**Background**

We sell motion parts online to machine builders and repair shops, who fit them to ball screws, belt drives and small robots. We need an AC servo motor of 200 W with a keyed shaft and an incremental encoder. Most orders are single motors sent by parcel. A motor that arrives with a dead encoder comes straight back. It is a middle-priced product, and we expect to sell 50,000 a year.

**Goals**

- 0.64 N m continuously at 3000 rpm, 1.91 N m at peak, and up to 5000 rpm.
- Rotor inertia of at most 0.2 kg cm², with smooth turning at low speed.
- 245 N across the middle of the shaft end together with 98 N along it, for 10,000 hours at 3000 rpm.
- The encoder gives 2500 lines, an index and pole signals. It must keep reading under 98 N along the shaft, in either direction.
- At most 1.15 kg with leads.

**Constraints**

- Mounting: 60 mm square flange, pilot 50 h7 and 3 mm high, four M4 socket screws on a 70 mm circle.
- Shaft: 11 h6, ending 30 mm from the mounting face, key 4 × 4 × 18. Runout at most 0.02 mm.
- Behind the mounting face: at most 105 mm long. Measured square to the flange's sides, at most 45 mm from the axis on the cable side and 35 mm on the others, loose leads apart.
- Drive: three phases, 100 V class (141 V rectified), 2.5 A continuous and 7.5 A peak; 5 V for the encoder.
- Leads at least 200 mm long, ending in Mini-Universal MATE-N-LOK plugs, four-way for power and fifteen-way for the encoder. Each lead holds a 60 N pull.
- Surroundings: 40 °C air, bolted to a metal plate of 200 × 200 × 6 mm. The body meets dust and light splashes; the shaft end faces the dry inside of the machine.

**Design reasoning**

**Getting 0.64 N m into a 60 mm square**

The flange fixes the width, the drive fixes the current and the inertia limit keeps the rotor thin. So the torque has to come from strong magnets, a small air gap and as much copper as the square allows.

My first choice is what the outside of the motor is. A round core in an aluminium tube is the familiar answer. A 2 mm tube wall, taken from the slots, would cost nearly a quarter of their 8.6 mm depth and add a joint in the path of the heat. I leave the tube out. The core's resin-coated back is the outside, clamped between two brackets.

Four M3 tie screws then have to pass through the core. In a round 59 mm body their holes would use up nearly the whole yoke. I give the body two flat sides, 59 mm apart, with rounded crowns and 36° shoulders. Its corners bulge far enough to take the screws at 29.8 mm from the axis, and the shoulders still clear the heads of the M4 mounting screws.

The second choice is how to wind it. A one-piece core needs slot mouths wide enough for a winding needle, and a free lane between coils. Mine are about 1.6 mm wide. So I divide the core into twelve teeth, wind each in the open and close them into a ring. Tongues and grooves locate the teeth, and a laser seam down each joint holds them. Each tooth gets 52 turns of 0.56 mm wire, with four coils in series to a phase.

The rotor has eight poles of neodymium magnets on a 23.2 mm core. The stack is 30 mm long, the bore 30 mm and the banded rotor 29.1 mm, which leaves an air gap of 0.45 mm. I take a sine-shaped field of 0.8 T at peak:

- Flux per pole: 2 × 0.8 × 0.030 × 0.015 / 4 = 0.18 mWb.
- Flux linkage: 208 turns × 0.866 for the winding × 0.966 for the stagger = 0.031 Wb.
- Torque at 2.5 A: 1.5 × 4 × 0.031 × 3.54 = 0.66 N m.

That is a thin margin over 0.64. More turns would help, but the voltage stands in the way. At 5000 rpm the peak between lines is 2094 rad/s × 0.031 × 1.73 = 112 V, and I expect about 130 V with cold magnets, against 141 V from the drive. I stay at 52 turns.

Twelve teeth and eight poles cog 24 times a turn, every 15°. I split the rotor into two packs, set 7.5° apart, so that their main cogging opposes. This costs 3.4 % of the torque. The core with the shaft inside it adds 0.066 kg cm² of inertia, the magnets 0.057 and the brass balance rings 0.022. With the band, shaft ends and disc it comes to about 0.175.

A phase has about 1.2 ohm cold, so the copper loses 3 × 2.5² × 1.2 = 22.5 W, and about 28 W when warm. The heat leaves through thin slot liners, the core and the front flange.

At this volume the core calls for progressive dies. One motor takes 720 stator sheets of 0.5 mm, so the die also interlocks them and delivers finished packs. Four smaller, round-backed sheets at each end of every tooth form registers that centre the brackets. Both registers are ground after welding, on a mandrel in the bore.

The brackets are die-cast in A380 aluminium, with bearing seats, registers and pilot turned afterwards. They need no dowels: four screws at 1.4 kN each, with friction of 0.15 at 30 mm, hold 25 N m against a peak of 1.91.

**Holding the rotor, with glass behind it**

The bearing centres lie 6 and 64 mm behind the mounting face, and the 245 N acts 15 mm ahead of it. The front bearing carries 245 × 79 / 58 = 334 N and the rear one 89 N. A 6001 in front, rated 5.1 kN, lasts about 20,000 hours at 3000 rpm. Its 28 mm outside also passes through the stator's bore, so it can be on the shaft before the stator goes over.

The rear bearing is a 608. A push of 98 N plus 40 N of preload gives it an equivalent load of about 255 N. With a rating of 3.3 kN that is about 12,000 hours.

One bearing must fix the rotor lengthwise. If the front one did, the disc would sit some 70 mm from the fixed point, and a warm shaft would move it. I fix the rear one, about 13 mm from the disc. A screwed retainer clamps its outer ring, and a circlip holds its inner ring. The front bearing floats against a wave washer: 88 N/mm × 0.45 mm = 40 N.

The encoder needs a gap of only 0.1 mm between its glass disc and the fixed mask, because its lines are 36 µm apart. A push hardly moves the rotor, about 0.01 mm by my estimate. A pull above 40 N overcomes the washer and takes up the rear bearing's play, an estimated 0.09 to 0.12 mm at 98 N. With the mask ahead of the disc, that could bring glass onto glass. I put the mask behind the disc, so that a pull opens the gap. On its other side the disc runs 0.6 mm clear of the lamp's tower.

The disc's aluminium hub slides and turns on the shaft until two set screws lock it. Gap and commutation angle can then be set with the encoder live. The PPS base turns 6° each way in curved slots for a last trim.

**Closing it and getting the wires out**

A moulded PBT cover, nominally 2 mm thick, closes the rear on a foam gasket, held by two screws. For service the cover comes off, then the whole encoder; its disc can then slide out sideways between two posts.

A ring-shaped board on the bobbins joins the coils in star, which saves splicing them by hand. The three phase wires and an earth wire leave through a lined 7 mm hole under a cap, where a rubber bush grips them. The encoder cable lies between the cover and a second cap, with a rib biting into its jacket.

Assembly runs from the rear bracket forward:

1. Clamp the rear bearing and fit the earth lug.
2. Press in the rotor and fit the circlip.
3. Lower the stator with the shaft held between centres, since the magnets pull sideways.
4. Add shim, wave washer and front bracket, and tighten the tie screws.
5. Fit the power cap, set the encoder, and close the cover.

**Check against the brief**

- Continuous torque, 0.64 N m: 0.66 worked out; to be tested. The margin is thin: iron loss and bearing friction may take only 0.02 N m, about 6 W at 3000 rpm, and have to be worked out. If they take more, the stack must grow, as far as the voltage allows.
- Peak torque, 1.91 N m: about 1.96 estimated, after some saturation; to be tested.
- 5000 rpm: to be tested with cold magnets. Only 11 V is then left to drive the current, so the winding's voltage drop must be calculated first.
- Continuous running in 40 °C air: I estimate a winding below 120 °C; the iron's loss must be counted in, and a heat run must show it.
- Inertia: met, 0.175 kg cm² against 0.2. Smoothness: to be tested.
- Bearing life: met by calculation, about 12,000 hours at the rear bearing against 10,000.
- Encoder signals: met, with 2500 lines, an index and pole tracks on the disc. Under 98 N: to be tested. A pull roughly doubles the gap and weakens the signal while it lasts.
- Mass: met, 1.0 kg with leads against 1.15.
- Flange, pilot, shaft and key: met as drawn, with 60 mm square and four 4.5 mm holes for M4 screws on 70 mm, 50 h7 × 3 mm, 11 h6 × 30 mm, and 4 × 4 × 18. Runout of 0.02 mm: to be tested on each shaft.
- Length: met, 94.5 mm of 105. Reach: met, 39 mm of 45 on the cable side and 30.9 mm of 35 at the cover screw opposite.
- Drive: the currents are to be tested with the torque. Encoder supply of 5 V and plugs: met. Leads: met, about 225 mm or more against 200.
- Lead pull of 60 N: to be tested. I expect about 90 N from the power bush and have no figure for the encoder cable.
- Dust and splashes: to be tested. The shaft leaves through a plain gap of 0.3 mm, so the motor relies on a dry machine side.
- Middle price: not costed.
- Parcel post: not shown. Packaging isn't in the model yet; packed motors must be dropped and their encoders read before release.

Two other weak spots stay open. The front casting is only 1.2 mm thick behind the tie screws' heads; I still have to work out its stress under 1.4 kN, and thicken the wall if that is too high. And the encoder needs skilled setting on the line, which I prefer to a stack of tight tolerances; the setting stations for 50,000 a year have yet to be planned.

design.py (build123d, millimetres) builds the pieces and their assembly, and ends with product, the parts list, where each made piece names the folder of its shop programs. Its other words: bodies: what moves as one, the first standing still; joins: how the copies of a body hold; joints: a tree, each at 0 in the pose drawn; cables: drawn only; order: each copy with the way it comes from, and how far; show: about six seconds of the product at work; in_place: wound, tied or threaded where it sits; yearly: how many are made in a year; spec: the ratings, loads, sizes and flows of such a product; drives: what moves each axis; tools: tool points with their payload. Part 1 of 2:

FILE: design.py
"""AC servo motor: 200 W, 100 V class, 60 mm flange, keyed shaft, 2500-line incremental encoder.

Motor frame: z runs along the shaft from the mounting face to the rear, x toward the cable outlets, y up.
"""
from functools import cache
from math import cos, radians, sin, sqrt, tan

from build123d import *


# Body section: two flat sides, and crowns that run into straight shoulders
BODY_W, BODY_H = 59, 59.6
CROWN_R, SHOULDER_ANGLE, CREASE_R = 32, 36, 3
STATOR_AT, REAR_AT, LAND_AT, COVER_AT, LENGTH = 20, 46, 60.8, 61.2, 94.5
FINE_DRAFT, DRAFT, CORE_DRAFT = 0.5, 1, 2.5
STOCK, CAST_R, ROOT_R, LEAD_IN = 0.4, 1, 0.6, 0.3

# Mounting face: 60 frame servo flange, pilot 50 h7, four M4 on a circle of 70
FLANGE, FLANGE_T, FLANGE_R, FLANGE_BLEND = 60, 7, 4, 0.8  # the blend leaves a flat seat for the head of an ISO 4762 M4
MOUNT_PCD, MOUNT_D, MOUNT_CHAMFER = 70, 4.5, 0.4
PILOT_D, PILOT_H = 49.99, 3
RECESS_R, RECESS_AT = (16, 22), -0.8
THROAT_D, THROAT_AT = 12.6, 1 - PILOT_H  # the throat's boss lies behind the shaft's shoulder, clear of a pulley's hub

# Brackets inside
ROOM_R, REGISTER_D, REGISTER_H = 27, 55, 2.3
FRONT_FLOOR, FRONT_HUB_R, FRONT_HUB_TOP, RIB_T, RIB_TOP = 3, 17, 10.4, 2, 8.5
FRONT_FLOOR_R = 4  # the coil room's corner, which backs the tie screws' counterbores
TIE_X, TIE_Y, TIE_SEAT, TIE_SINK_D, TIE_LENGTH = 26, 14.5, 4, 5.8, 50
TIE_THREAD, CAP_THREAD, COVER_THREAD = (9, 11.5), (5.2, 6.6), (7, 8.5)  # tapped and drilled depths
LEDGE_AT, LEDGE_R, REAR_FLOOR, SEAT_AT = 59.3, 23.8, 63.5, 68
REAR_HUB_R, PAD_R, PADS_FACED_R = 14, 3.4, 23
SPIGOT_D, BOSS_D, BOSS_TOP, LIP_D = 55, 25.98, 70, 18.5
WIRE_HOLE_D, WIRE_HOLE_AT, GROMMET, GROMMET_X = 7, 55.5, (6.35, 7.15, 3.5), 26.4  # the grommet's bore, outside and length
CLEARANCE = {2: 2.4, 2.5: 2.9, 3: 3.4}
PITCH = {2: 0.4, 2.5: 0.45, 3: 0.5}
LOCK_WASHER, TIE_WASHER, PLAIN_WASHER, TAPPING_L = (3.2, 6, 0.4), (3.2, 5.5, 0.45), (2.7, 6, 0.5), 8

# Sealed bearings, class P5 (bore, outside, width); shaft seats k5, housing seats H7
FRONT_BEARING, FRONT_BEARING_AT = (12, 28, 8), 2
REAR_BEARING, REAR_BEARING_AT = (8, 22, 7), 60.5
FIT, SEAT_GRIP = 0.01, 0.005
SHIM_T, SHIM_D, WAVE_T, WAVE_SQUEEZE = 0.3, (22, 27.6), 0.4, 0.45  # the shim is chosen to suit the stack
RETAINER_T, RETAINER_BORE, RETAINER_R, RETAINER_ANGLES, RETAINER_SINK_D = 2.5, 19, 16, (45, 165, 285), 5.6
NIP = 0.2  # the outer ring stands proud of the pads, so the retainer also clamps one that is 0.12 under size
CIRCLIP_T, CIRCLIP_GROOVE, CIRCLIP_COLLAR = 0.8, (7.6, 0.9), 1.1  # DIN 471 for a shaft of 8
HUB_FACE, REAR_BEARING_END = REAR_BEARING_AT + NIP, REAR_BEARING_AT + REAR_BEARING[2]

# Divided stator core: twelve interlocked packs, located by tongue and groove and laser-welded along each joint
TEETH, SHEET_T, END_SHEETS, SHEET_R = 12, 0.5, 4, 0.25
BORE_R, TOOTH_W, YOKE_AT = 15, 4.5, 25
SHOE_W, SHOE_TIP, SHOE_ROOT = 6.2, 15.7, 16.4
TONGUE_AT, TONGUE_R = 27.8, 0.7
INTERLOCK_D, INTERLOCK_H, INTERLOCK_X = 1.2, 0.25, (17.5, 21.5)
CORE_REGISTER_D = REGISTER_D - 2 * FIT
STATOR_INSET, RESIN_T, JOINT_LINE = 0.1, 0.15, (0.8, 0.06)
# The shape of each tooth's sheets, counted from the outlet side; a corner or shoulder pack in the second or fourth quarter lies turned over
TOOTH_KINDS = ["Side", "Corner", "Shoulder", "Crown", "Shoulder", "Corner"] * 2
TOOTH_ANGLE = 360 / TEETH
STACK_AT, STACK_END = STATOR_AT - END_SHEETS * SHEET_T, REAR_AT + END_SHEETS * SHEET_T
STACK = STACK_END - STACK_AT
SHEETS = round(STACK / SHEET_T)

# Winding: 52 turns on each tooth, in layers of 12, 12, 12, 10 and 6; four coils in series to a phase, in star
WIRE_D, ENAMELLED_D, TURNS, LAYERS, COIL_LEAD = 0.56, 0.63, 52, 5, (19.3, 2.4)  # grade 2 enamel
COIL_BUILD, COIL_PLAY = ENAMELLED_D * (1 + (LAYERS - 1) * cos(radians(30))), 0.04
LINER_T, LINER_OVER, LINER_LAP, LINER_PLAY = 0.2, 1.5, 2.4, 0.03  # thickness and overhang make 1.7 of creepage from wire to iron
BOBBIN_END, BOBBIN_R, CHEEK_T, CHEEK_W, CHEEK_H, CHEEK_GAP = 2, 0.5, 0.9, 11.2, 5.5, 0.2
PEG_X, PEG_D, PEG_L, PEG_HOLE = 24.6, 1.4, 1.6, 1.5
BOARD_T = 1.2
RING_R, RING_AT = (17, 25.8), STACK_END + CHEEK_H
TERMINAL_R, TERMINAL_END, TERMINAL_H = 18.5, 0.7, 1  # at the inner edge, where the end turns are lowest
TERMINAL_ANGLES = {"U": TOOTH_ANGLE / 2, "V": 0, "W": -TOOTH_ANGLE / 2}  # U and W lie between two coils, V over its own
COIL_HOLE, TERMINAL_HOLE = 0.8, 1
EARTH_AT, EARTH_ANGLE, LUG_T, LUG_REACH, LUG_H = (15, -11.7), 50, 0.5, 7.5, 1.5

# Shaft end: 11 h6 x 30 with a DIN 6885 key 4 x 4 x 18
SHAFT_D, SHAFT_OUT, SHAFT_CHAMFER = 11, 30, 0.5
KEY_W, KEY_L, KEY_SEAT, KEY_FROM_TIP, KEY_ANGLE = 4, 18, 2.5, 2, -40
COLLAR_D, CORE_SEAT_D, NECK_D, STUB_D, STUB_END = 16, 14.05, 11, 5.99, 78
RELIEF_W, RELIEF_H, CENTRE_D = 1.1, 0.2, 3.4

# Rotor: eight poles in two staggered rows, each on an interlocked pack whose ribs space the magnets
POLES, STAGGER, CORE_D, CORE_BORE = 8, 7.5, 23.2, 14
MAGNET_T, MAGNET_EDGE, MAGNET_ARC, MAGNET_CHAMFER, GLUE, BAND_D = 2.7, 0.9, 41, 0.2, 0.02, 29.1
POLE_RIB_W, POLE_RIB_H, ROTOR_INTERLOCK_R, ROTOR_INTERLOCKS = 0.75, 0.6, 9.3, 4
BALANCE_D, BALANCE_T, BALANCE_PCD, BALANCE_HOLE = 28, 2.5, 21, 2.5

# Encoder: the lamp shines through the disc and then the mask onto the detector
# The mask lies behind the disc, the way in which the wave washer holds the rotor: a pull on the shaft draws the disc away from it
TRACK_R, DISC_D, DISC_BORE, DISC_T = 14.5, 33, 10, 1
OPTICAL_GAP, TOWER_GAP, MASK_SIZE, DETECTOR_SIZE = 0.1, 0.6, (7, 6, 0.5), (3.9, 4.9, 1.4)
HUB_NOSE_D, HUB_FLANGE_D, HUB_FLANGE_T, HUB_BORE, HUB_AT = 14, 16, 1.5, 6, 70.4
HUB_SCREW_AT, HUB_SCREW_ANGLES, HUB_SCREW_L = 73, (245, 335), 4
BASE_R, BASE_T, BASE_PLAY, SLOT_ANGLES, SLOT_ARC = 23.8, 2, 0.02, (125, 305), 12
POST_R, POST_D, POST_ANGLES, TAPPING_PILOT = 20.3, 5.2, (30, 180, 330), 1.9
DOWEL_POST_D, DOWEL_D, DOWEL_HOLE, DOWEL_ANGLES = 3, 1.5, 1.6, (55, 155)
SHELF_AT, SHELF_W, SHELF_Y, RISER_Y, TOWER_SIZE = 71.5, 10.6, (10.3, 21.8), 20, (9.4, 7)
LAMP_D, LAMP_H, LAMP_LEAD = 4.7, 5, (1.27, 18.7)
BOARD_R, BOARD_FLAT, ACCESS_R, ACCESS_W = 23, 20, 17, 9
HEADER_X, HEADER_SIZE, HEADER_WAYS, HEADER_PITCH = 15, (5.35, 13, 3.2), 11, 1
TOWER_TOP = SHELF_AT + LAMP_H + 0.2
DISC_AT = TOWER_TOP + TOWER_GAP
MASK_AT = DISC_AT + DISC_T + OPTICAL_GAP
BOARD_AT = MASK_AT + MASK_SIZE[2] + DETECTOR_SIZE[2]

# Cover
COVER_PROUD, COVER_WALL, DOME_AT, BACK_R, CORNER_R = 0.2, 2, 69, 50, 20
LABEL_H, LABEL_DEPTH = 21, 0.35
COVER_SCREW_AT, COVER_SEAT_X, COVER_SEAT_D, COVER_PAD_W = 65.7, 29, 6.4, 7
GASKET_T, GASKET_FITTED, GASKET_INSET = 1.5, 1, 0.5

# Outlets: a tunnel between two screw ears; x is the distance out from the axis
TUNNEL_W, CAP_WALL, EARS_W, EAR_R, CAP_SCREW_Y, WING_T, WING_R, CAP_SEAT = 10.6, 1.2, 19.4, 1.6, 7.4, 2.5, 0.6, 1.6
POWER_EARS, POWER_EAR_X, POWER_CAP, POWER_CAP_X, POWER_CAP_R, POWER_SCREW_AT = (REAR_AT, 54), 35.2, (42.5, 60.3), 38.8, 3, 49.8
SIGNAL_EARS, SIGNAL_EAR_X, SIGNAL_END, SIGNAL_CAP_X, SIGNAL_CAP_R, SIGNAL_SCREW_AT = (75, 83), 34.4, 91.6, 39, 4, 79.2
SIGNAL_GRIP, GRIP_RIB, BUSH_AT, BUSH_L, BUSH_LIP, BUSH_SQUEEZE = 5.5, 0.5, 43.5, 7.5, 0.7, 0.15

# Leads; plugs are Mini-Universal MATE-N-LOK
JACKET_D, SHRINK_D, SLEEVE_D, POWER_WIRE_D, SIGNAL_WIRE_D = 7, 7.8, 6.2, 2, 0.8
POWER_WAYS = {"U": (34.9, 1.45), "V": (32, 1.45), "W": (32, -1.45), "earth": (34.9, -1.45)}
PLUG_PITCH, PLUG_RIM, PLUG_L, MATE_L, SILO_L = 4.2, 1.5, 14.2, 23.8, 9.5
POWER_GRID, SIGNAL_GRID = (2, 2), (3, 5)
PIN_TAIL, SOCKET_TAIL = -8, 19

MOTOR = Location((0, 0, FLANGE / 2), (90, 0, 0))
ROTOR = MOTOR * Rot(0, 0, KEY_ANGLE)
POWER_PLUG = Location((-37.9, -18.8, 69.3), (-18, 8, -47))
SIGNAL_PLUG = Location((-53.6, -16.3, 56.4), (0, 2.5, -19))
CABLE_TIE = Location((40.6, -2.4, 28.5), (0, -8, -63))
OUTWARD = Rot(0, 90, 0)
TURNED_OVER = Rot(180, 0, 0)


def polar(r, angle):
    return r * cos(radians(angle)), r * sin(radians(angle))


def slope(angle):
    return tan(radians(angle))


def level(z):
    return Plane.XY.offset(z)


def side(x):
    """A plane across the outlet direction; its sketch axes are y and z."""
    return Plane.YZ.offset(x)


TIES = [(sx * TIE_X, sy * TIE_Y) for sx, sy in ((1, 1), (-1, 1), (-1, -1), (1, -1))]
MOUNTS = [polar(MOUNT_PCD / 2, 45 + 90 * k) for k in range(4)]
RETAINER_SCREWS = [polar(RETAINER_R, a) for a in RETAINER_ANGLES]
RETAINER_PLACES = [(x, -y) for x, y in RETAINER_SCREWS]  # the same, seen from the stator
BASE_SCREWS = [polar(POST_R, a) for a in SLOT_ANGLES]
POSTS = [polar(POST_R, a) for a in POST_ANGLES]
DOWELS = [polar(POST_R, a) for a in DOWEL_ANGLES]
TERMINALS = {phase: polar(TERMINAL_R, a) for phase, a in TERMINAL_ANGLES.items()}
TOOTH_INTERLOCKS = [(x, 0) for x in INTERLOCK_X]
CORE_INTERLOCKS = [polar(ROTOR_INTERLOCK_R, 360 / ROTOR_INTERLOCKS * k) for k in range(ROTOR_INTERLOCKS)]
COIL_LEADS = [(COIL_LEAD[0], -COIL_LEAD[1]), COIL_LEAD]
LAMP_LEADS = [(-LAMP_LEAD[0], LAMP_LEAD[1]), LAMP_LEAD]
CAP_SCREWS = (CAP_SCREW_Y, -CAP_SCREW_Y)


# ---------------------------------------------------------------- shared shapes

def turned(points, rounds=(), radius=CAST_R):
    """A solid of revolution about z from (r, z) corners; those listed in rounds are filleted."""
    with BuildPart() as body:
        with BuildSketch(Plane.XZ) as profile:
            Polygon(*points, align=None)
            if rounds:
                fillet([profile.vertices().sort_by_distance(points[k])[0] for k in rounds], radius)
        revolve(axis=Axis.Z)
    return body.part


def pin(d, start, end, draft=0):
    """A cylinder along z, d across at start, that narrows toward end by its draft."""
    tip = d / 2 - abs(end - start) * slope(draft)
    return turned([(0, start), (d / 2, start), (tip, end), (0, end)])


def tapped(d, thread, depth):
    """A blind tapped hole from z = 0 toward +z, with the point of its drill."""
    core = (d - PITCH[d]) / 2
    return turned([(0, 0), (d / 2, 0), (d / 2, thread), (core, thread), (core, depth), (0, depth + core * slope(20))])


def rim(builder, r, z):
    """The circular edges of that radius at that height."""
    return [e for e in builder.edges().filter_by(GeomType.CIRCLE) if abs(e.radius - r) < 1e-3 and abs(e.arc_center.Z - z) < 1e-3]


def body_section(grow=0):
    half = BODY_W / 2 + grow
    apex = BODY_H / 2 - CROWN_R + (CROWN_R + grow) / cos(radians(SHOULDER_ANGLE))
    crease = apex - half * slope(SHOULDER_ANGLE)
    with BuildSketch() as section:
        Polygon((half, -crease), (half, crease), (0, apex), (-half, crease), (-half, -crease), (0, -apex), align=None)
        fillet([v for v in section.vertices() if abs(v.X) > 1], CREASE_R + grow)
        fillet([v for v in section.vertices() if abs(v.X) < 1], CROWN_R + grow)
    return section.sketch


# ---------------------------------------------------------------- brackets

@cache
def front_room():
    """What the die's core forms in the front bracket: the coil room between the ribs, and the rough bearing bore."""
    top, bore = STATOR_AT + STOCK, FRONT_BEARING[1] / 2 - STOCK + 0.1
    lean, throat = slope(CORE_DRAFT), THROAT_D / 2 - STOCK
    foot = ROOM_R + 0.2 - (top - FRONT_FLOOR) * lean
    with BuildPart() as room:
        add(turned([(0, top), (ROOM_R + 0.2, top), (foot, FRONT_FLOOR),
                    (FRONT_HUB_R + (FRONT_HUB_TOP - FRONT_FLOOR) * lean, FRONT_FLOOR), (FRONT_HUB_R, FRONT_HUB_TOP), (bore, FRONT_HUB_TOP),
                    (bore - (FRONT_HUB_TOP - STOCK) * lean, STOCK), (throat, STOCK), (throat - 0.1, -STOCK), (0, -STOCK)], (3, 4, 6)))
        fillet(rim(room, foot, FRONT_FLOOR), FRONT_FLOOR_R)
        with BuildSketch(level(FRONT_FLOOR - 1)):
            with PolarLocations((FRONT_HUB_R + ROOM_R) / 2, 4, 45):
                Rectangle(ROOM_R - FRONT_HUB_R + 3, RIB_T + 0.6)
        extrude(amount=RIB_TOP - FRONT_FLOOR + 1, taper=CORE_DRAFT, mode=Mode.SUBTRACT)
        flanks = [f for f in room.faces().filter_by(GeomType.PLANE) if 0 < abs(f.normal_at().Z) < 0.1]
        fillet([e for f in flanks for e in f.edges() if e.center().Z < RIB_TOP - 0.1], ROOT_R)
    return room.part


@cache
def front_casting():
    """The front bracket as it leaves the die, which parts at the mounting face."""
    top, face, root = STATOR_AT + STOCK, -PILOT_H - STOCK, FLANGE_T - 2 * CAST_R
    lean, throat = (RECESS_AT - face) * slope(2 * CORE_DRAFT), THROAT_D / 2 - STOCK
    with BuildPart() as casting:
        with BuildSketch(level(-STOCK)):
            RectangleRounded(FLANGE, FLANGE, FLANGE_R)
        extrude(amount=FLANGE_T + STOCK, taper=DRAFT)
        fillet(casting.edges().group_by(Axis.Z)[-1], CAST_R)
        extrude(level(root) * body_section((FLANGE_T - root) * slope(DRAFT)), top - root, taper=DRAFT)
        fillet([e for e in casting.edges(Select.NEW) if e.center().Z <= FLANGE_T + FIT], FLANGE_BLEND)
        add(turned([(throat - 0.1, -STOCK), (throat + 0.1, THROAT_AT), (RECESS_R[0], THROAT_AT), (RECESS_R[0] + lean, RECESS_AT), (RECESS_R[1] - lean, RECESS_AT),
                    (RECESS_R[1], face), (PILOT_D / 2 + STOCK - 0.1, face), (PILOT_D / 2 + STOCK + 0.1, -STOCK)], (3, 4)))
        fillet(rim(casting, PILOT_D / 2 + STOCK + 0.1, -STOCK), ROOT_R)
        add(front_room(), mode=Mode.SUBTRACT)
        with Locations(*MOUNTS):
            add(pin(MOUNT_D - 0.4, FLANGE_T + CAST_R, -STOCK, CORE_DRAFT), mode=Mode.SUBTRACT)
        with Locations(*TIES):
            add(pin(TIE_SINK_D + 0.3, -STOCK, TIE_SEAT, CORE_DRAFT), mode=Mode.SUBTRACT)
    return casting.part


def make_front_bracket():
    bore, register, far = (FRONT_BEARING[1] + FIT) / 2, REGISTER_D / 2, FLANGE
    with BuildPart() as bracket:
        add(front_casting())
        # Pilot and mounting face
        add(turned([(0, -PILOT_H), (PILOT_D / 2 - LEAD_IN, -PILOT_H), (PILOT_D / 2, LEAD_IN - PILOT_H), (PILOT_D / 2, 0), (far, 0), (far, -5), (0, -5)]), mode=Mode.SUBTRACT)
        # Stator face and register
        add(turned([(0, STATOR_AT - REGISTER_H), (register, STATOR_AT - REGISTER_H), (register, STATOR_AT - LEAD_IN), (register + LEAD_IN, STATOR_AT),
                    (far, STATOR_AT), (far, STATOR_AT + 1), (0, STATOR_AT + 1)]), mode=Mode.SUBTRACT)
        # Bearing seat and shaft throat
        add(turned([(0, -5), (THROAT_D / 2, -5), (THROAT_D / 2, 0), (bore, 0), (bore, FRONT_HUB_TOP - LEAD_IN), (bore + LEAD_IN, FRONT_HUB_TOP), (0, FRONT_HUB_TOP)]), mode=Mode.SUBTRACT)
        with BuildSketch():
            with Locations(*MOUNTS):
                Circle(MOUNT_D / 2)
            with Locations(*TIES):
                Circle(CLEARANCE[3] / 2)
        extrude(amount=STATOR_AT, mode=Mode.SUBTRACT)
        chamfer(rim(bracket, MOUNT_D / 2, FLANGE_T), MOUNT_CHAMFER)
    return bracket.part


@cache
def rear_room():
    """What the die's core forms in the rear bracket: the coil room round the hub and pads, and the rough bearing bore."""
    mouth, pads, lean = REAR_AT - STOCK, HUB_FACE - STOCK, slope(CORE_DRAFT)
    bore, shoulder, lip = REAR_BEARING[1] / 2 - STOCK + 0.1, REAR_BEARING_END - STOCK, LIP_D / 2 - STOCK + 0.1
    with BuildPart() as room:
        add(turned([(0, mouth), (ROOM_R + 0.2, mouth), (ROOM_R + 0.2 - (LEDGE_AT - mouth) * lean, LEDGE_AT), (LEDGE_R, LEDGE_AT), (LEDGE_R - 0.3, REAR_FLOOR),
                    (REAR_HUB_R + 0.3, REAR_FLOOR), (REAR_HUB_R, pads), (bore, pads), (bore - (shoulder - pads) * lean, shoulder), (lip, shoulder),
                    (lip - 0.3, BOSS_TOP + STOCK), (0, BOSS_TOP + STOCK)], (2, 4, 5, 8), 0.9))
        with BuildSketch(level(REAR_FLOOR + 1)):
            with Locations(*RETAINER_SCREWS):
                Circle(PAD_R + 0.4)
            with Locations(EARTH_AT):
                Circle(PAD_R + 0.6)
        extrude(amount=pads - REAR_FLOOR - 1, taper=2 * CORE_DRAFT, mode=Mode.SUBTRACT)
    return room.part


@cache
def rear_casting():
    """The rear bracket as it leaves the die, which parts at the stator face."""
    mouth, land, seat, top = REAR_AT - STOCK, LAND_AT + STOCK, SEAT_AT + STOCK, BOSS_TOP + STOCK
    ear_w = (EARS_W - TUNNEL_W) / 2 - 0.1
    with BuildPart() as casting:
        extrude(level(mouth) * body_section(), land - mouth, taper=DRAFT)
        with BuildSketch(level(mouth)):
            with GridLocations(1, EARS_W - ear_w, 1, 2), Locations((POWER_EAR_X - 4, 0)):
                Rectangle(8, ear_w)
        extrude(amount=POWER_EARS[1] - mouth, taper=FINE_DRAFT)
        fillet([e for e in casting.edges().filter_by_position(Axis.Z, POWER_EARS[1] - 0.1, POWER_EARS[1] + 0.1) if abs(e.center().Y) > EARS_W / 2 - 0.2], EAR_R)
        add(turned([(0, land), (SPIGOT_D / 2 + STOCK + 0.1, land), (SPIGOT_D / 2 + STOCK - 0.1, seat), (BOSS_D / 2 + STOCK, seat), (BOSS_D / 2 + STOCK - 0.2, top), (0, top)]))
        fillet(rim(casting, SPIGOT_D / 2 + STOCK + 0.1, land) + rim(casting, BOSS_D / 2 + STOCK, seat), ROOT_R)
        add(rear_room(), mode=Mode.SUBTRACT)
    return casting.part


def rear_side(z):
    """How far the rear bracket's flat side, with its draft, lies from the axis."""
    return BODY_W / 2 - (z - REAR_AT + STOCK) * slope(DRAFT)


def make_rear_bracket():
    bore, register, far = (REAR_BEARING[1] + FIT) / 2, REGISTER_D / 2, FLANGE
    shoulder, spigot, boss = REAR_BEARING_END, SPIGOT_D / 2, BOSS_D / 2
    with BuildPart() as bracket:
        add(rear_casting())
        # Gasket land, cover spigot, encoder seat and pilot
        add(turned([(far, LAND_AT), (spigot, LAND_AT), (spigot, SEAT_AT - LEAD_IN), (spigot - LEAD_IN, SEAT_AT), (boss, SEAT_AT), (boss, BOSS_TOP - LEAD_IN),
                    (boss - LEAD_IN, BOSS_TOP), (0, BOSS_TOP), (0, BOSS_TOP + 1), (far, BOSS_TOP + 1)]), mode=Mode.SUBTRACT)
        # Stator face and register
        add(turned([(0, REAR_AT + REGISTER_H), (register, REAR_AT + REGISTER_H), (register, REAR_AT + LEAD_IN), (register + LEAD_IN, REAR_AT),
                    (far, REAR_AT), (far, REAR_AT - 1), (0, REAR_AT - 1)]), mode=Mode.SUBTRACT)
        # Pad faces, bearing seat and lip
        add(turned([(0, HUB_FACE - 1), (PADS_FACED_R, HUB_FACE - 1), (PADS_FACED_R, HUB_FACE), (bore + LEAD_IN, HUB_FACE), (bore, HUB_FACE + LEAD_IN),
                    (bore, shoulder), (LIP_D / 2, shoulder), (LIP_D / 2, BOSS_TOP), (0, BOSS_TOP)]), mode=Mode.SUBTRACT)
        with Locations(level(REAR_AT)), Locations(*TIES):
            add(tapped(3, *TIE_THREAD), mode=Mode.SUBTRACT)
        with BuildSketch(level(HUB_FACE)):
            with Locations(*RETAINER_SCREWS, *BASE_SCREWS):
                Circle(2.5 / 2)
            with Locations(EARTH_AT):
                Circle(3 / 2)
        extrude(amount=SEAT_AT - HUB_FACE, mode=Mode.SUBTRACT)
        with Locations(*[Location((POWER_EAR_X, y, POWER_SCREW_AT), (0, -90, 0)) for y in CAP_SCREWS]):
            add(tapped(2, *CAP_THREAD), mode=Mode.SUBTRACT)
        with Locations(*[Location((s * spigot, 0, COVER_SCREW_AT), (0, -90 * s, 0)) for s in (1, -1)]):
            add(tapped(2.5, *COVER_THREAD), mode=Mode.SUBTRACT)
        # The power wires' way out, wholly under the cap
        with Locations(side(rear_side(WIRE_HOLE_AT))), Locations((0, WIRE_HOLE_AT)):
            CounterSinkHole(WIRE_HOLE_D / 2, WIRE_HOLE_D / 2 + LEAD_IN, BODY_W / 2 - LEDGE_R, 90)
    return bracket.part


def make_bearing_retainer():
    """z = 0 lies on the outer ring; the countersunk screws centre it."""
    with BuildPart() as retainer:
        with BuildSketch() as plate:
            Circle(REAR_HUB_R + 0.5)
            with Locations(*RETAINER_PLACES):
                Circle(PAD_R + 1.1)
            fillet(corners(plate.face()), 2)
            Circle(RETAINER_BORE / 2, mode=Mode.SUBTRACT)
        extrude(amount=RETAINER_T)
        with Locations(level(RETAINER_T)), Locations(*RETAINER_PLACES):
            CounterSinkHole(CLEARANCE[2.5] / 2, RETAINER_SINK_D / 2, counter_sink_angle=90)
    return retainer.part


# ---------------------------------------------------------------- stator

def lamination(outline, interlocks, parting=False):
    """A sheet with half-sheared interlocks, whose pegs the die presses into the pits of the next. A pack's parting sheet has holes there, and ends it."""
    with BuildPart() as sheet:
        extrude(outline, SHEET_T, dir=(0, 0, 1))
        with Locations(*interlocks):
            add(pin(INTERLOCK_D, 0, SHEET_T if parting else INTERLOCK_H), mode=Mode.SUBTRACT)
            if not parting:
                add(pin(INTERLOCK_D, SHEET_T, SHEET_T + INTERLOCK_H))
    return sheet.part


def tooth_outline(back, joint=None, hole=None):
    """One tooth along x with its share of the outline back; joint adds tongues or cuts grooves at both sides; hole: place and diameter."""
    half = TOOTH_ANGLE / 2
    edge = [(BORE_R - 1, SHOE_W / 2), (SHOE_TIP, SHOE_W / 2), (SHOE_ROOT, TOOTH_W / 2), (YOKE_AT, TOOTH_W / 2), (YOKE_AT, YOKE_AT * slope(half)), polar(FLANGE, half)]
    with BuildSketch() as outline:
        Polygon(*[(x, -y) for x, y in edge], *edge[::-1], align=None)
        add(back, mode=Mode.INTERSECT)
        Circle(BORE_R, mode=Mode.SUBTRACT)
        if joint:
            with Locations(polar(TONGUE_AT, half), polar(TONGUE_AT, -half)):
                Circle(TONGUE_R, mode=joint)
        # At the back, the rounded corners of two neighbours form the weld's groove
        fillet(corners(outline.face()), SHEET_R)
        if hole:
            with Locations(hole[0]):
                Circle(hole[1] / 2, mode=Mode.SUBTRACT)
    return outline.sketch


def corners(face):
    """The vertices at which an outline really changes direction."""
    def sharp(v):
        a, b = (e % end for e in face.edges() for end in (0, 1) if (e @ end - Vector(v)).length < 1e-5)
        return a.cross(b).length > 0.05
    return [v for v in face.vertices() if sharp(v)]


def core_back(k):
    """The core's outline as tooth k sees it."""
    return body_section(-STATOR_INSET - RESIN_T).rotate(Axis.Z, -k * TOOTH_ANGLE)


def band_outline(kind):
    """The sheet of a side, corner, shoulder or crown tooth. Tongues and grooves take turns, and a tie screw passes each corner."""
    k = TOOTH_KINDS.index(kind)
    tie = (Vector(TIE_X, TIE_Y).rotate(Axis.Z, -k * TOOTH_ANGLE), CLEARANCE[3])
    return tooth_outline(core_back(k), Mode.ADD if k % 2 else Mode.SUBTRACT, tie if kind == "Corner" else None)


def make_side_lamination():
    return lamination(band_outline("Side"), TOOTH_INTERLOCKS)


def make_corner_lamination():
    return lamination(band_outline("Corner"), TOOTH_INTERLOCKS)


def make_shoulder_lamination():
    return lamination(band_outline("Shoulder"), TOOTH_INTERLOCKS)


def make_crown_lamination():
    return lamination(band_outline("Crown"), TOOTH_INTERLOCKS)


def end_outline(stock=0):
    """Round-backed: four such sheets at each end of the stack centre the bracket, and take the bobbin's peg. Their corners clear the tongues."""
    return tooth_outline(Circle(CORE_REGISTER_D / 2 + stock), Mode.SUBTRACT, ((PEG_X, 0), PEG_HOLE))


def make_end_lamination():
    return lamination(end_outline(), TOOTH_INTERLOCKS)


def make_parting_lamination():
    return lamination(end_outline(), TOOTH_INTERLOCKS, parting=True)


def make_core_resin():
    """The ivory epoxy that seals the back of the core and fills the sheets' edges; it sinks a little over each joint."""
    outline, (width, depth) = body_section(-STATOR_INSET).wire(), JOINT_LINE
    joints = [outline.intersect(Edge.make_line((0, 0), polar(FLANGE, (k + 0.5) * TOOTH_ANGLE)))[0] for k in range(TEETH)]
    radius = width ** 2 / (8 * depth)
    with BuildPart() as resin:
        with BuildSketch():
            add(body_section(-STATOR_INSET))
            add(body_section(-STATOR_INSET - RESIN_T), mode=Mode.SUBTRACT)
            with Locations(*[Vector(v) + Vector(v).normalized() * (radius - depth) for v in joints]):
                Circle(radius, mode=Mode.SUBTRACT)
        extrude(amount=REAR_AT - STATOR_AT)
    return resin.part


def slot_edge(x, gap):
    """How far from its tooth's middle a piece may reach at x, if it keeps that gap to the slot's centre line."""
    return x * slope(TOOTH_ANGLE / 2) - gap / cos(radians(TOOTH_ANGLE / 2))


def make_bobbin_half():
    """An end cap for the tooth: z = 0 lies on the stack, the peg places it, and the liners on both flanks keep it square."""
    inner = SHOE_ROOT - CHEEK_T
    with BuildPart() as bobbin:
        # The inner cheek centres the connection board, the outer one carries it
        with BuildSketch():
            edge = [(x, slot_edge(x, CHEEK_GAP)) for x in (inner, SHOE_ROOT)]
            Polygon(*[(x, -y) for x, y in edge], *edge[::-1], align=None)
        extrude(amount=CHEEK_H + BOARD_T, taper=FINE_DRAFT)
        with BuildSketch():
            with Locations((YOKE_AT + CHEEK_T / 2, 0)):
                Rectangle(CHEEK_T, CHEEK_W)
        extrude(amount=CHEEK_H, taper=FINE_DRAFT)
        with BuildSketch(side(inner + CHEEK_T / 2)) as barrel:
            Rectangle(TOOTH_W, BOBBIN_END, align=(Align.CENTER, Align.MIN))
            fillet(barrel.vertices().group_by(Axis.Y)[-1], BOBBIN_R)
        extrude(amount=YOKE_AT - inner)
        with Locations((PEG_X, 0)):
            add(pin(PEG_D, 0, -PEG_L, 2 * DRAFT))
    return bobbin.part


def liner_path(inset=0):
    """The corners of the liner's outside, or of its inside: short flap, yoke, tooth, shoe, and the long flap that laps over the short one."""
    over, under = LINER_PLAY + inset, LINER_T + 2 * LINER_PLAY + inset
    yoke, flank, shoe = YOKE_AT - inset, TOOTH_W / 2 + inset, SHOE_ROOT + inset
    short, long = (x + inset * sin(radians(TOOTH_ANGLE / 2)) for x in (YOKE_AT - LINER_LAP, YOKE_AT - LINER_T))
    return [(short, slot_edge(short, under)), (yoke, slot_edge(yoke, under)), (yoke, flank), (shoe, flank), (shoe, slot_edge(shoe, over)), (long, slot_edge(long, over))]


def make_slot_liner():
    """One strip of film round one side of a coil, about the middle of the stack: it parts the wire from the iron and from the next phase."""
    with BuildPart() as liner:
        with BuildSketch():
            with BuildLine():
                outside, inside = liner_path(), liner_path(LINER_T)
                FilletPolyline(*outside, radius=2 * LINER_T)
                FilletPolyline(*inside, radius=LINER_T)
                Line(outside[0], inside[0])
                Line(outside[-1], inside[-1])
            make_face()
        extrude(amount=STACK / 2 + LINER_OVER, both=True)
    return liner.part


def make_coil():
    """The wound wire as one body about the middle of the stack, with its two leads"""
    skin = LINER_T + COIL_PLAY
    window, corner = (TOOTH_W + 2 * skin, STACK + 2 * (BOBBIN_END + 2 * FIT)), BOBBIN_R + LINER_T
    start, end = SHOE_ROOT + skin, YOKE_AT - skin
    first = slot_edge(start, skin + LINER_PLAY) - window[0] / 2
    full = start + (COIL_BUILD - first) / slope(TOOTH_ANGLE / 2)
    with BuildPart() as coil:
        for x, build in ((start, first), (full, COIL_BUILD), (end, COIL_BUILD)):
            with BuildSketch(side(x)):
                RectangleRounded(window[0] + 2 * build, window[1] + 2 * build, corner + build)
        loft(ruled=True)
        with BuildSketch(side(0)):
            RectangleRounded(*window, corner)
        extrude(amount=YOKE_AT, mode=Mode.SUBTRACT)
        with Locations(*COIL_LEADS):
            add(pin(WIRE_D, window[1] / 2 + 0.5, STACK / 2 + CHEEK_H + BOARD_T + 0.6))
    return coil.part


def make_connection_board():
    with BuildPart() as board:
        with BuildSketch():
            Circle(RING_R[1])
            Circle(RING_R[0], mode=Mode.SUBTRACT)
            with PolarLocations(0, TEETH), Locations(*COIL_LEADS):
                Circle(COIL_HOLE / 2, mode=Mode.SUBTRACT)
            with Locations(*TERMINALS.values()):
                Circle(TERMINAL_HOLE / 2, mode=Mode.SUBTRACT)
        extrude(amount=BOARD_T)
    return board.part


def make_lead_terminal():
    """z = 0 lies on the board; the crimp barrel points along x."""
    with BuildPart() as terminal:
        add(pin(TERMINAL_HOLE - 0.2, -BOARD_T, TERMINAL_H))
        Box(1.2, 1.2, TERMINAL_H, align=(Align.CENTER, Align.CENTER, Align.MIN))
        with Locations(Pos(0, 0, TERMINAL_H) * OUTWARD):
            add(pin(1.8, -1.3, TERMINAL_END))
    return terminal.part


def make_earth_lug():
    """z = 0 lies on the pad; the crimp barrel points along x."""
    with BuildPart() as lug:
        with BuildSketch():
            Circle(2.8)
            Rectangle(LUG_REACH - 1, 2.4, align=(Align.MIN, Align.CENTER))
            Circle(1.6, mode=Mode.SUBTRACT)
        extrude(amount=LUG_T)
        with Locations(Pos(0, 0, LUG_H) * OUTWARD):
            add(pin(2.6, 3.8, LUG_REACH))
    return lug.part


# ---------------------------------------------------------------- rotor

# Shaft steps from the tip: diameter, and the z at which each ends
SHAFT_STEPS = [(SHAFT_D, -PILOT_H), (FRONT_BEARING[0] + SEAT_GRIP, FRONT_BEARING_AT + FRONT_BEARING[2]), (COLLAR_D, STACK_AT - BALANCE_T),
               (CORE_SEAT_D, STACK_END + BALANCE_T + 0.5), (NECK_D, REAR_BEARING_AT), (REAR_BEARING[0] + SEAT_GRIP, REAR_BEARING_END + CIRCLIP_GROOVE[1] + CIRCLIP_COLLAR), (STUB_D, STUB_END)]
KEY_AT = KEY_FROM_TIP + KEY_L / 2 - SHAFT_OUT
# Grinding reliefs: seat diameter, and the z at which each starts
RELIEFS = [(SHAFT_D, -PILOT_H - RELIEF_W), (FRONT_BEARING[0], SHAFT_STEPS[1][1] - RELIEF_W), (REAR_BEARING[0], REAR_BEARING_AT), (HUB_BORE, SHAFT_STEPS[5][1])]


def centre_hole():
    return turned([(0, 0), (CENTRE_D / 2, 0), (0, CENTRE_D / 2 * slope(60))])


def make_shaft():
    with BuildPart() as shaft:
        start = -SHAFT_OUT
        for d, end in SHAFT_STEPS:
            add(pin(d, start, end))
            start = end
        chamfer([step.sort_by(SortBy.RADIUS)[-1] for step in shaft.edges().filter_by(GeomType.CIRCLE).group_by(Axis.Z)[1:]], LEAD_IN)
        chamfer(rim(shaft, SHAFT_D / 2, -SHAFT_OUT), SHAFT_CHAMFER)
        for d, z in RELIEFS:
            with BuildSketch(level(z)):
                Circle(COLLAR_D)
                Circle(d / 2 - RELIEF_H, mode=Mode.SUBTRACT)
            extrude(amount=RELIEF_W, mode=Mode.SUBTRACT)
        with BuildSketch(level(REAR_BEARING_END)):
            Circle(COLLAR_D)
            Circle(CIRCLIP_GROOVE[0] / 2, mode=Mode.SUBTRACT)
        extrude(amount=CIRCLIP_GROOVE[1], mode=Mode.SUBTRACT)
        with BuildSketch(side(SHAFT_D / 2 - KEY_SEAT)):
            with Locations((0, KEY_AT)):
                SlotOverall(KEY_L, KEY_W - 2 * FIT, rotation=90)
        extrude(amount=KEY_W, mode=Mode.SUBTRACT)
        with Locations(Pos(0, 0, -SHAFT_OUT), Pos(0, 0, STUB_END) * TURNED_OVER):
            add(centre_hole(), mode=Mode.SUBTRACT)
    return shaft.part


def make_key():
    with BuildPart() as key:
        with BuildSketch(side(0)):
            SlotOverall(KEY_L, KEY_W, rotation=90)
        extrude(amount=KEY_W)
        chamfer(key.edges().group_by(Axis.X)[-1], 0.2)
    return key.part


def ring(bore, outside, width):
    with BuildPart() as part:
        with BuildSketch():
            Circle(outside / 2)
            Circle(bore / 2, mode=Mode.SUBTRACT)
        extrude(amount=width)
    return part.part


def rotor_outline():
    """A ring with a rib between each two magnets."""
    with BuildSketch() as outline:
        Circle(CORE_D / 2)
        with PolarLocations(CORE_D / 2, POLES, 180 / POLES):
            Rectangle(2 * POLE_RIB_H, POLE_RIB_W)
        fillet(corners(outline.face()), SHEET_R)
        Circle(CORE_BORE / 2, mode=Mode.SUBTRACT)
    return outline.sketch


def make_rotor_lamination():
    return lamination(rotor_outline(), CORE_INTERLOCKS)


def make_rotor_parting_lamination():
    return lamination(rotor_outline(), CORE_INTERLOCKS, parting=True)


def magnet_section():
    """A crescent on the x axis: thin edges make the field nearly a sine."""
    r, half = CORE_D / 2 + GLUE, MAGNET_ARC / 2
    with BuildSketch() as section:
        with BuildLine():
            inner = ThreePointArc(polar(r, -half), (r, 0), polar(r, half))
            outer = ThreePointArc(polar(r + MAGNET_EDGE, -half), (r + MAGNET_T, 0), polar(r + MAGNET_EDGE, half))
            Line(inner @ 0, outer @ 0)
            Line(inner @ 1, outer @ 1)
        make_face()
        chamfer(section.vertices().group_by(Axis.X)[0], MAGNET_CHAMFER)
    return section.sketch


def make_magnet():
    with BuildPart() as magnet:
        extrude(magnet_section(), STACK / 2, dir=(0, 0, 1))
    return magnet.part


def make_rotor_band():
    """Glass tape, with the epoxy that fills the valleys between the magnets."""
    with BuildPart() as band:
        for row in (0, 1):
            with BuildSketch(level(row * STACK / 2)):
                Circle(BAND_D / 2)
                Circle(CORE_D / 2 + MAGNET_EDGE - 0.1, mode=Mode.SUBTRACT)
                with PolarLocations(0, POLES, row * STAGGER):
                    add(magnet_section(), mode=Mode.SUBTRACT)
            extrude(amount=STACK / 2, dir=(0, 0, 1))
    return band.part


def make_balance_ring():
    with BuildPart() as balance:
        add(ring(CORE_BORE, BALANCE_D, BALANCE_T))
        chamfer(balance.edges().filter_by(GeomType.CIRCLE).group_by(Axis.Z)[-1], LEAD_IN)
        with PolarLocations(BALANCE_PCD / 2, POLES):
            Hole(BALANCE_HOLE / 2)
    return balance.part


def ball_row(bore, outside, width, play=0):
    """The balls of a bearing, drawn as the ring that they sweep"""
    with BuildPart() as row:
        with Locations((0, 0, width / 2)):
            Torus((bore + 0.34 * (outside - bore)) / 2, width / 8 + play)
    return row.part


def inner_ring(bore, outside, width):
    with BuildPart() as part:
        add(ring(bore, bore + 0.32 * (outside - bore), width))
        add(ball_row(bore, outside, width))
    return part.part


def outer_ring(bore, outside, width):
    with BuildPart() as part:
        add(ring(bore + 0.36 * (outside - bore), outside, width))
        chamfer(part.edges().filter_by(GeomType.CIRCLE).group_by(SortBy.RADIUS)[-1], LEAD_IN)
        add(ball_row(bore, outside, width, FIT), mode=Mode.SUBTRACT)
    return part.part


def make_circlip():
    """DIN 471, 8 x 0.8, as it sits in its groove."""
    with BuildPart() as clip:
        with BuildSketch():
            with Locations((-0.3, 0)):
                Circle(CIRCLIP_GROOVE[0] / 2 + 1.2)
            with Locations((5.2, 0)):
                RectangleRounded(3.4, 6, 1)
                with GridLocations(1, 3.6, 1, 2):
                    Circle(0.6, mode=Mode.SUBTRACT)
                Rectangle(5, 1.2, mode=Mode.SUBTRACT)
            Circle(CIRCLIP_GROOVE[0] / 2, mode=Mode.SUBTRACT)
        extrude(amount=CIRCLIP_T)
    return clip.part


def make_shim():
    return ring(*SHIM_D, SHIM_T)


def make_wave_washer():
    """Three waves, drawn into the bracket's lip by what they are squeezed."""
    rise = FRONT_BEARING_AT - SHIM_T - WAVE_T + WAVE_SQUEEZE
    inner, outer = (Edge.make_spline([Vector(*polar(d / 2, a), rise * (1 + cos(radians(3 * a))) / 2) for a in range(0, 360, 15)], periodic=True, parameters=list(range(25)))
                    for d in (SHIM_D[0] + 0.4, SHIM_D[1] - 0.2))
    return Solid.extrude(Face.make_surface_from_curves(inner, outer), (0, 0, WAVE_T))


# ---------------------------------------------------------------- encoder

HUB_TOP = DISC_AT + DISC_T
HUB_PILOT_D = DISC_BORE - 0.1  # the play in which the disc's pattern is centred before its glue sets
HUB_SCREWS = [Rot(0, 0, a) * Pos(STUB_D / 2 + HUB_SCREW_L, 0, HUB_SCREW_AT) * OUTWARD for a in HUB_SCREW_ANGLES]


def make_disc_hub():
    """It slides and turns on the stub until two set screws, reached between the base's posts, lock it."""
    nose, flange, pilot, bore = HUB_NOSE_D / 2, HUB_FLANGE_D / 2, HUB_PILOT_D / 2, HUB_BORE / 2
    with BuildPart() as hub:
        add(turned([(bore + LEAD_IN, HUB_AT), (nose - LEAD_IN, HUB_AT), (nose, HUB_AT + LEAD_IN), (nose, DISC_AT - HUB_FLANGE_T), (flange, DISC_AT - HUB_FLANGE_T),
                    (flange, DISC_AT), (pilot, DISC_AT), (pilot, HUB_TOP - LEAD_IN), (pilot - LEAD_IN, HUB_TOP), (bore, HUB_TOP), (bore, HUB_AT + LEAD_IN)]))
        with Locations(*HUB_SCREWS):
            Hole(2.5 / 2, HUB_SCREW_L + 1)
    return hub.part


def make_code_disc():
    return ring(DISC_BORE, DISC_D, DISC_T)


@cache
def base_core():
    """The steel that rises through the encoder base: under the lamp shelf, through the tower, and into each post."""
    with BuildPart() as core:
        with BuildSketch():
            with Locations((0, RISER_Y)):
                Rectangle(SHELF_W + 0.8, RISER_Y - SHELF_Y[0] + 0.8, align=(Align.CENTER, Align.MAX))
        extrude(amount=SHELF_AT - SEAT_AT, taper=3)
        with Locations((0, TRACK_R)):
            add(pin(LAMP_D + 0.15, SHELF_AT - SEAT_AT, TOWER_TOP - SEAT_AT, FINE_DRAFT))
        with Locations(*POSTS):
            add(pin(POST_D - 2.4, 0, 3.8, DRAFT))
    return core.part


@cache
def base_moulding():
    """The encoder base as it leaves the mould. z = 0 lies on the rear bracket; curved slots let it turn to trim the commutation angle."""
    shelf, tower, posts = SHELF_AT - SEAT_AT, TOWER_TOP - SEAT_AT, BOARD_AT - SEAT_AT
    with BuildPart() as base:
        with BuildSketch():
            Circle(BASE_R)
            Circle(BOSS_D / 2 - LEAD_IN, mode=Mode.SUBTRACT)
            for angle in SLOT_ANGLES:
                with BuildLine(mode=Mode.PRIVATE):
                    arc = CenterArc((0, 0), POST_R, angle - SLOT_ARC / 2, SLOT_ARC)
                SlotArc(arc, CLEARANCE[2.5], mode=Mode.SUBTRACT)
        extrude(amount=BASE_T)
        # Three posts carry the board, and two with dowels place it
        with Locations(*POSTS):
            add(pin(POST_D, BASE_T, posts, DRAFT))
        with Locations(*DOWELS):
            add(pin(DOWEL_POST_D, BASE_T, posts, DRAFT))
            add(turned([(0, posts), (DOWEL_D / 2, posts), (DOWEL_D / 2, posts + BOARD_T), (DOWEL_D / 2 - LEAD_IN, posts + BOARD_T + LEAD_IN), (0, posts + BOARD_T + LEAD_IN)]))
        fillet(rim(base, POST_D / 2, BASE_T) + rim(base, DOWEL_POST_D / 2, BASE_T), ROOT_R)
        # The lamp's shelf, and on it the tower that aims the lamp
        with BuildSketch(level(BASE_T)):
            with Locations((0, SHELF_Y[1])):
                Rectangle(SHELF_W, SHELF_Y[1] - SHELF_Y[0], align=(Align.CENTER, Align.MAX))
        extrude(amount=shelf, taper=DRAFT)
        with BuildSketch(level(shelf + BASE_T)):
            with Locations((0, TRACK_R)):
                RectangleRounded(*TOWER_SIZE, 1)
        extrude(amount=tower - shelf - BASE_T, taper=DRAFT)
        add(base_core(), mode=Mode.SUBTRACT)
        with Locations(*POSTS):
            add(pin(TAPPING_PILOT + 0.05, posts, posts + BOARD_T - TAPPING_L - 0.7, FINE_DRAFT), mode=Mode.SUBTRACT)
        with BuildSketch(level(shelf)):
            with Locations(*LAMP_LEADS):
                Circle(0.5)
        extrude(amount=BASE_T, mode=Mode.SUBTRACT)
    return base.part


def make_encoder_base():
    """Its pilot bore is turned, for the mask is centred from it."""
    bore = (BOSS_D + BASE_PLAY) / 2
    with BuildPart() as base:
        add(base_moulding())
        add(turned([(0, 0), (bore + LEAD_IN, 0), (bore, LEAD_IN), (bore, BASE_T + LEAD_IN), (0, BASE_T + LEAD_IN)]), mode=Mode.SUBTRACT)
    return base.part


def make_lamp():
    """z = 0 is the top of its flange; the leads are formed to pass the disc and reach the board."""
    reach, top = LAMP_LEAD[1] - TRACK_R, BOARD_AT + BOARD_T + 0.6 - SHELF_AT
    with BuildPart() as lamp:
        add(turned([(0, -0.3), (2.7, -0.3), (2.7, 0), (LAMP_D / 2, 0), (LAMP_D / 2, LAMP_H), (0, LAMP_H)], (4,), 1.5))
        for x, _ in LAMP_LEADS:
            with BuildLine() as lead:
                FilletPolyline((x, 0, 0), (x, 0, -0.9), (x, reach, -0.9), (x, reach, top), radius=0.4)
            with BuildSketch():
                with Locations((x, 0)):
                    Circle(0.22)
            sweep(path=lead.wire())
    return lamp.part


def block(size):
    with BuildPart() as part:
        Box(*size, align=(Align.CENTER, Align.CENTER, Align.MIN))
    return part.part


def make_mask():
    return block(MASK_SIZE)


def make_detector():
    with BuildPart() as detector:
        add(block(DETECTOR_SIZE))
        with Locations((0, 0, DETECTOR_SIZE[2] - 0.1)), GridLocations(1, 1.27, 1, 4):
            Box(6, 0.4, 0.2)
    return detector.part


def make_encoder_board():
    """Two notches let a driver reach the base screws over the whole length of their slots."""
    with BuildPart() as board:
        with BuildSketch():
            Circle(BOARD_R)
            Rectangle(2 * BOARD_R + 1, 2 * BOARD_FLAT, mode=Mode.INTERSECT)
            with PolarLocations(ACCESS_R, len(SLOT_ANGLES), SLOT_ANGLES[0]):
                RectangleRounded(BOARD_R, ACCESS_W, 1.5, align=(Align.MIN, Align.CENTER), mode=Mode.SUBTRACT)
            with Locations(*POSTS):
                Circle(CLEARANCE[2] / 2, mode=Mode.SUBTRACT)
            with Locations(*DOWELS):
                Circle(DOWEL_HOLE / 2, mode=Mode.SUBTRACT)
            with Locations(*LAMP_LEADS):
                Circle(COIL_HOLE / 2, mode=Mode.SUBTRACT)
        extrude(amount=BOARD_T)
    return board.part


def header_tongue(play=0):
    """The part of the plug that enters the header, with a key along one edge."""
    with BuildPart() as tongue:
        with BuildSketch(side(0)):
            with Locations((0, HEADER_SIZE[2] / 2)):
                Rectangle(HEADER_SIZE[1] - 1.2 + play, 1.6 + play)
            with Locations((HEADER_SIZE[1] / 2 - 1.2, HEADER_SIZE[2] / 2 + 0.8)):
                Rectangle(0.6 + play, 0.6 + play)
        extrude(amount=-3)
    return tongue.part


def make_header():
    """x = 0 is its mouth."""
    with BuildPart() as header:
        Box(*HEADER_SIZE, align=(Align.MAX, Align.CENTER, Align.MIN))
        add(header_tongue(-2 * FIT), mode=Mode.SUBTRACT)
    return header.part


def make_header_plug():
    with BuildPart() as plug:
        add(header_tongue())
        with Locations((1, 0, HEADER_SIZE[2] / 2)):
            Box(2, HEADER_SIZE[1], HEADER_SIZE[2] - 0.4)
    return plug.part

# ---------------------------------------------------------------- cover and outlets

def cover_plan(half, back, scale=1):
    """The cover seen from above, from just ahead of its rim (0): drafted sides, two corners and the arc of the back."""
    inset = BODY_W / 2 + COVER_PROUD - half
    half, end = half * scale, DOME_AT - COVER_AT + (back - DOME_AT) * scale
    back_r, corner_r = (BACK_R - inset) * scale, (CORNER_R - inset) * scale
    corner = end - back_r + sqrt(back_r ** 2 - half ** 2)
    front, rear = half + slope(DRAFT), half - corner * slope(DRAFT)
    with BuildSketch() as plan:
        with BuildLine():
            Polyline((-rear, corner), (-front, -1), (front, -1), (rear, corner))
            ThreePointArc((rear, corner), (0, end), (-rear, corner))
        make_face()
        fillet(plan.vertices().group_by(Axis.Y)[-1], corner_r)
    return plan.face()


@cache
def cover_body(inset=0):
    """The body section carried round the back: an upright band between two domes, lofted through their contour lines."""
    grow = COVER_PROUD - inset
    half, crown_y, tilt = BODY_W / 2 + grow, BODY_H / 2 - CROWN_R, radians(SHOULDER_ANGLE)
    crease_x = BODY_W / 2 - CREASE_R
    crease_y = crown_y + (CROWN_R - CREASE_R - crease_x * sin(tilt)) / cos(tilt)
    crease = [Vector(crease_x, crease_y) + Vector(polar(CREASE_R + grow, (90 - SHOULDER_ANGLE) * k / 4)) for k in range(5)]
    crown = [Vector(0, crown_y) + Vector(polar(CROWN_R + grow, 90 - SHOULDER_ANGLE + (SHOULDER_ANGLE - 2) * k / 6)) for k in range(7)]

    def contour(point):
        plane = Plane((0, point.Y, COVER_AT), x_dir=(1, 0, 0), z_dir=(0, -1, -slope(DRAFT)))
        return plane * cover_plan(half, LENGTH - inset, point.X / half)

    with BuildPart() as body:
        for points in (crease, (crease[-1], crown[0]), crown):
            loft([contour(p) for p in points])
        mirror(about=Plane.XZ)
        loft([contour(crease[0]), contour(crease[0]).mirror(Plane.XZ)], ruled=True)
    return body.part


def outlet_plan(width, start, end):
    """A tunnel seen from the outlet side: square in front, round behind."""
    with BuildSketch() as plan:
        with Locations((0, start)):
            Rectangle(width, end - width / 2 - start, align=(Align.CENTER, Align.MIN))
        with Locations((0, end - width / 2)):
            Circle(width / 2)
    return plan.sketch


def ears_plan(start, end, grow=0):
    with BuildSketch() as plan:
        with Locations((0, (start + end) / 2)):
            Rectangle(EARS_W + 2 * grow, end - start + 2 * grow)
        fillet(plan.vertices().group_by(Axis.Y)[-1], EAR_R + grow)
        fillet(plan.vertices().group_by(Axis.Y)[0], EAR_R / 2 + grow)
    return plan.sketch


@cache
def cover_outside():
    """The cover before it is hollowed: the body with its label recess and the outlet boss."""
    root = 12
    spread = (SIGNAL_EAR_X - root) * slope(FINE_DRAFT)
    with BuildPart() as cover:
        add(cover_body())
        with BuildSketch(Plane((0, LABEL_H / 2, COVER_AT), x_dir=(1, 0, 0), z_dir=(0, -1, 0))):
            with Locations((0, LENGTH - COVER_AT)):
                Rectangle(2 * FLANGE, 2 * CORNER_R)
            add(cover_plan(BODY_W / 2 + COVER_PROUD + LABEL_DEPTH, LENGTH - LABEL_DEPTH), mode=Mode.SUBTRACT)
        extrude(amount=LABEL_H, mode=Mode.SUBTRACT)
        with BuildSketch(side(root)) as boss:
            add(outlet_plan(TUNNEL_W + 2 * spread, SIGNAL_SCREW_AT, SIGNAL_END + spread))
            add(ears_plan(*SIGNAL_EARS, spread))
            fillet(corners(boss.face()), EAR_R)
        extrude(amount=SIGNAL_EAR_X - root, taper=FINE_DRAFT)
    return cover.part


def cable_bed():
    """The signal cable's bed between boss and cap, with a rib all round that bites into the jacket."""
    r, start, end = JACKET_D / 2, SIGNAL_EARS[0] - 1, SIGNAL_EARS[0] + SIGNAL_GRIP + 1
    rib = [(r - GRIP_RIB * bite, (start + end) / 2 + z) for bite, z in ((0, -1), (1, -0.5), (1, 0.5), (0, 1))]
    return turned([(0, start), (r, start), *rib, (r, end), (0, end)])


@cache
def outlet_core():
    """What the slide cores out of the cover's boss: the wire way, the cable's bed and two screw holes."""
    with BuildPart() as core:
        way = outlet_plan(TUNNEL_W - 3, SIGNAL_EARS[0] + SIGNAL_GRIP, SIGNAL_END - 1.5)
        extrude(side(SIGNAL_EAR_X) * way, -22, taper=FINE_DRAFT)
        with Locations((SIGNAL_EAR_X, 0)):
            add(cable_bed())
        with Locations(*[Pos(SIGNAL_EAR_X, y, SIGNAL_SCREW_AT) * OUTWARD for y in CAP_SCREWS]):
            add(pin(TAPPING_PILOT + 0.05, 0, CAP_SEAT - TAPPING_L - 0.6, FINE_DRAFT))
    return core.part


COVER_SCREWS = [Location((s * COVER_SEAT_X, 0, COVER_SCREW_AT), (0, 90 * s, 0)) for s in (1, -1)]


def screw_seat():
    """A flat seat for a washer at z = 0, over a clearance hole."""
    r = CLEARANCE[2.5] / 2
    return turned([(0, 1), (COVER_SEAT_D / 2, 1), (COVER_SEAT_D / 2, 0), (r, 0), (r, -3), (0, -3)])


@cache
def cover_room():
    """The cover's inside. A pad behind each screw lies on the spigot, so that the screws press the wall and don't bend it."""
    with BuildPart() as room:
        add(cover_body(COVER_WALL))
        with BuildSketch(level(LAND_AT + GASKET_FITTED)):
            with PolarLocations(SPIGOT_D / 2 + 2 * FIT, 2):
                Rectangle(COVER_WALL, COVER_PAD_W, align=(Align.MIN, Align.CENTER))
        extrude(amount=CORNER_R, mode=Mode.SUBTRACT)
    return room.part


def gasket_rebate():
    """The step inside the cover's rim that squeezes the gasket by a third."""
    with BuildPart() as rebate:
        extrude(level(LAND_AT) * body_section(0.1 - GASKET_INSET), GASKET_FITTED, taper=DRAFT)
    return rebate.part


def make_cover():
    with BuildPart() as cover:
        add(cover_outside())
        add(cover_room(), mode=Mode.SUBTRACT)
        split(bisect_by=level(COVER_AT))
        add(gasket_rebate(), mode=Mode.SUBTRACT)
        add(outlet_core(), mode=Mode.SUBTRACT)
        with Locations(*COVER_SCREWS):
            add(screw_seat(), mode=Mode.SUBTRACT)
    return cover.part


def make_gasket():
    with BuildPart() as gasket:
        with BuildSketch():
            add(body_section(-GASKET_INSET))
            Circle(SPIGOT_D / 2, mode=Mode.SUBTRACT)
        extrude(amount=GASKET_T)
    return gasket.part


def tunnel_section(width, foot, top, radius):
    """Half of a tunnel across its length, with draft toward its top."""
    with BuildSketch() as section:
        Polygon((foot, 0), (top, 0), (top, width / 2 - (top - foot) * slope(DRAFT)), (foot, width / 2), align=None)
        fillet(section.vertices().group_by(Axis.X)[-1].sort_by(Axis.Y)[-1], radius)
    return section.sketch


def tunnel(width, foot, top, radius, start, end):
    """A tunnel along z that stands on the plane x = foot and is rounded off at end."""
    centre = end - width / 2
    half = level(centre) * tunnel_section(width, foot, top, radius)
    with BuildPart() as body:
        extrude(half, centre - start, dir=(0, 0, -1))
        mirror(about=Plane.XZ)
        revolve(half, Axis((0, 0, centre), (1, 0, 0)), 180)
    return body.part


def wings(ears, ear_x):
    """The plate that lies on both ears; it blends into the tunnel, and its upper edge is rounded."""
    with BuildPart() as plate:
        with BuildSketch(side(ear_x)) as plan:
            add(ears_plan(*ears))
            add(outlet_plan(TUNNEL_W - 1.6, ears[1] - 1, ears[1] + TUNNEL_W / 2 + 1))
            fillet(corners(plan.face()), EAR_R)
        extrude(amount=WING_T, taper=DRAFT)
        fillet(plate.edges().group_by(Axis.X)[-1], WING_R)
    return plate.part


def cap(foot, top, radius, start, end, ears, ear_x, screw_at, room):
    """An outlet cap: a tunnel with a wing on each ear; the screw heads sit in open pockets."""
    with BuildPart() as part:
        add(tunnel(TUNNEL_W, foot, top, radius, start, end))
        add(wings(ears, ear_x))
        add(room, mode=Mode.SUBTRACT)
        with BuildSketch(side(ear_x + CAP_SEAT)):
            with Locations(*[(y * (1 + 1.5 / CAP_SCREW_Y), screw_at) for y in CAP_SCREWS]):
                SlotCenterToCenter(3, 4.5)
        extrude(amount=WING_T, mode=Mode.SUBTRACT)
        with BuildSketch(side(ear_x)):
            with Locations(*[(y, screw_at) for y in CAP_SCREWS]):
                Circle(CLEARANCE[2] / 2)
        extrude(amount=WING_T, mode=Mode.SUBTRACT)
    return part.part


POWER_FOOT = rear_side(LAND_AT)
POWER_SEAT = Plane((rear_side(REAR_AT), 0, REAR_AT), x_dir=(0, 1, 0), z_dir=(1, 0, slope(DRAFT)))


@cache
def power_cap_room():
    """The wire way, with a pocket for the bush between two lips."""
    lips = (CAP_WALL + BUSH_LIP, POWER_CAP[0] - 1, BUSH_AT + BUSH_L + 2)
    with BuildPart() as room:
        for inset, start, end in (lips, (CAP_WALL, BUSH_AT, BUSH_AT + BUSH_L)):
            extrude(level(start) * tunnel_section(TUNNEL_W - 2 * inset, POWER_FOOT, POWER_CAP_X - inset, POWER_CAP_R - inset), end - start, dir=(0, 0, 1))
        mirror(about=Plane.XZ)
        add(tunnel(TUNNEL_W - 2 * CAP_WALL, POWER_FOOT, POWER_CAP_X - CAP_WALL, POWER_CAP_R - CAP_WALL, BUSH_AT + BUSH_L + 1, POWER_CAP[1] - CAP_WALL))
    return room.part
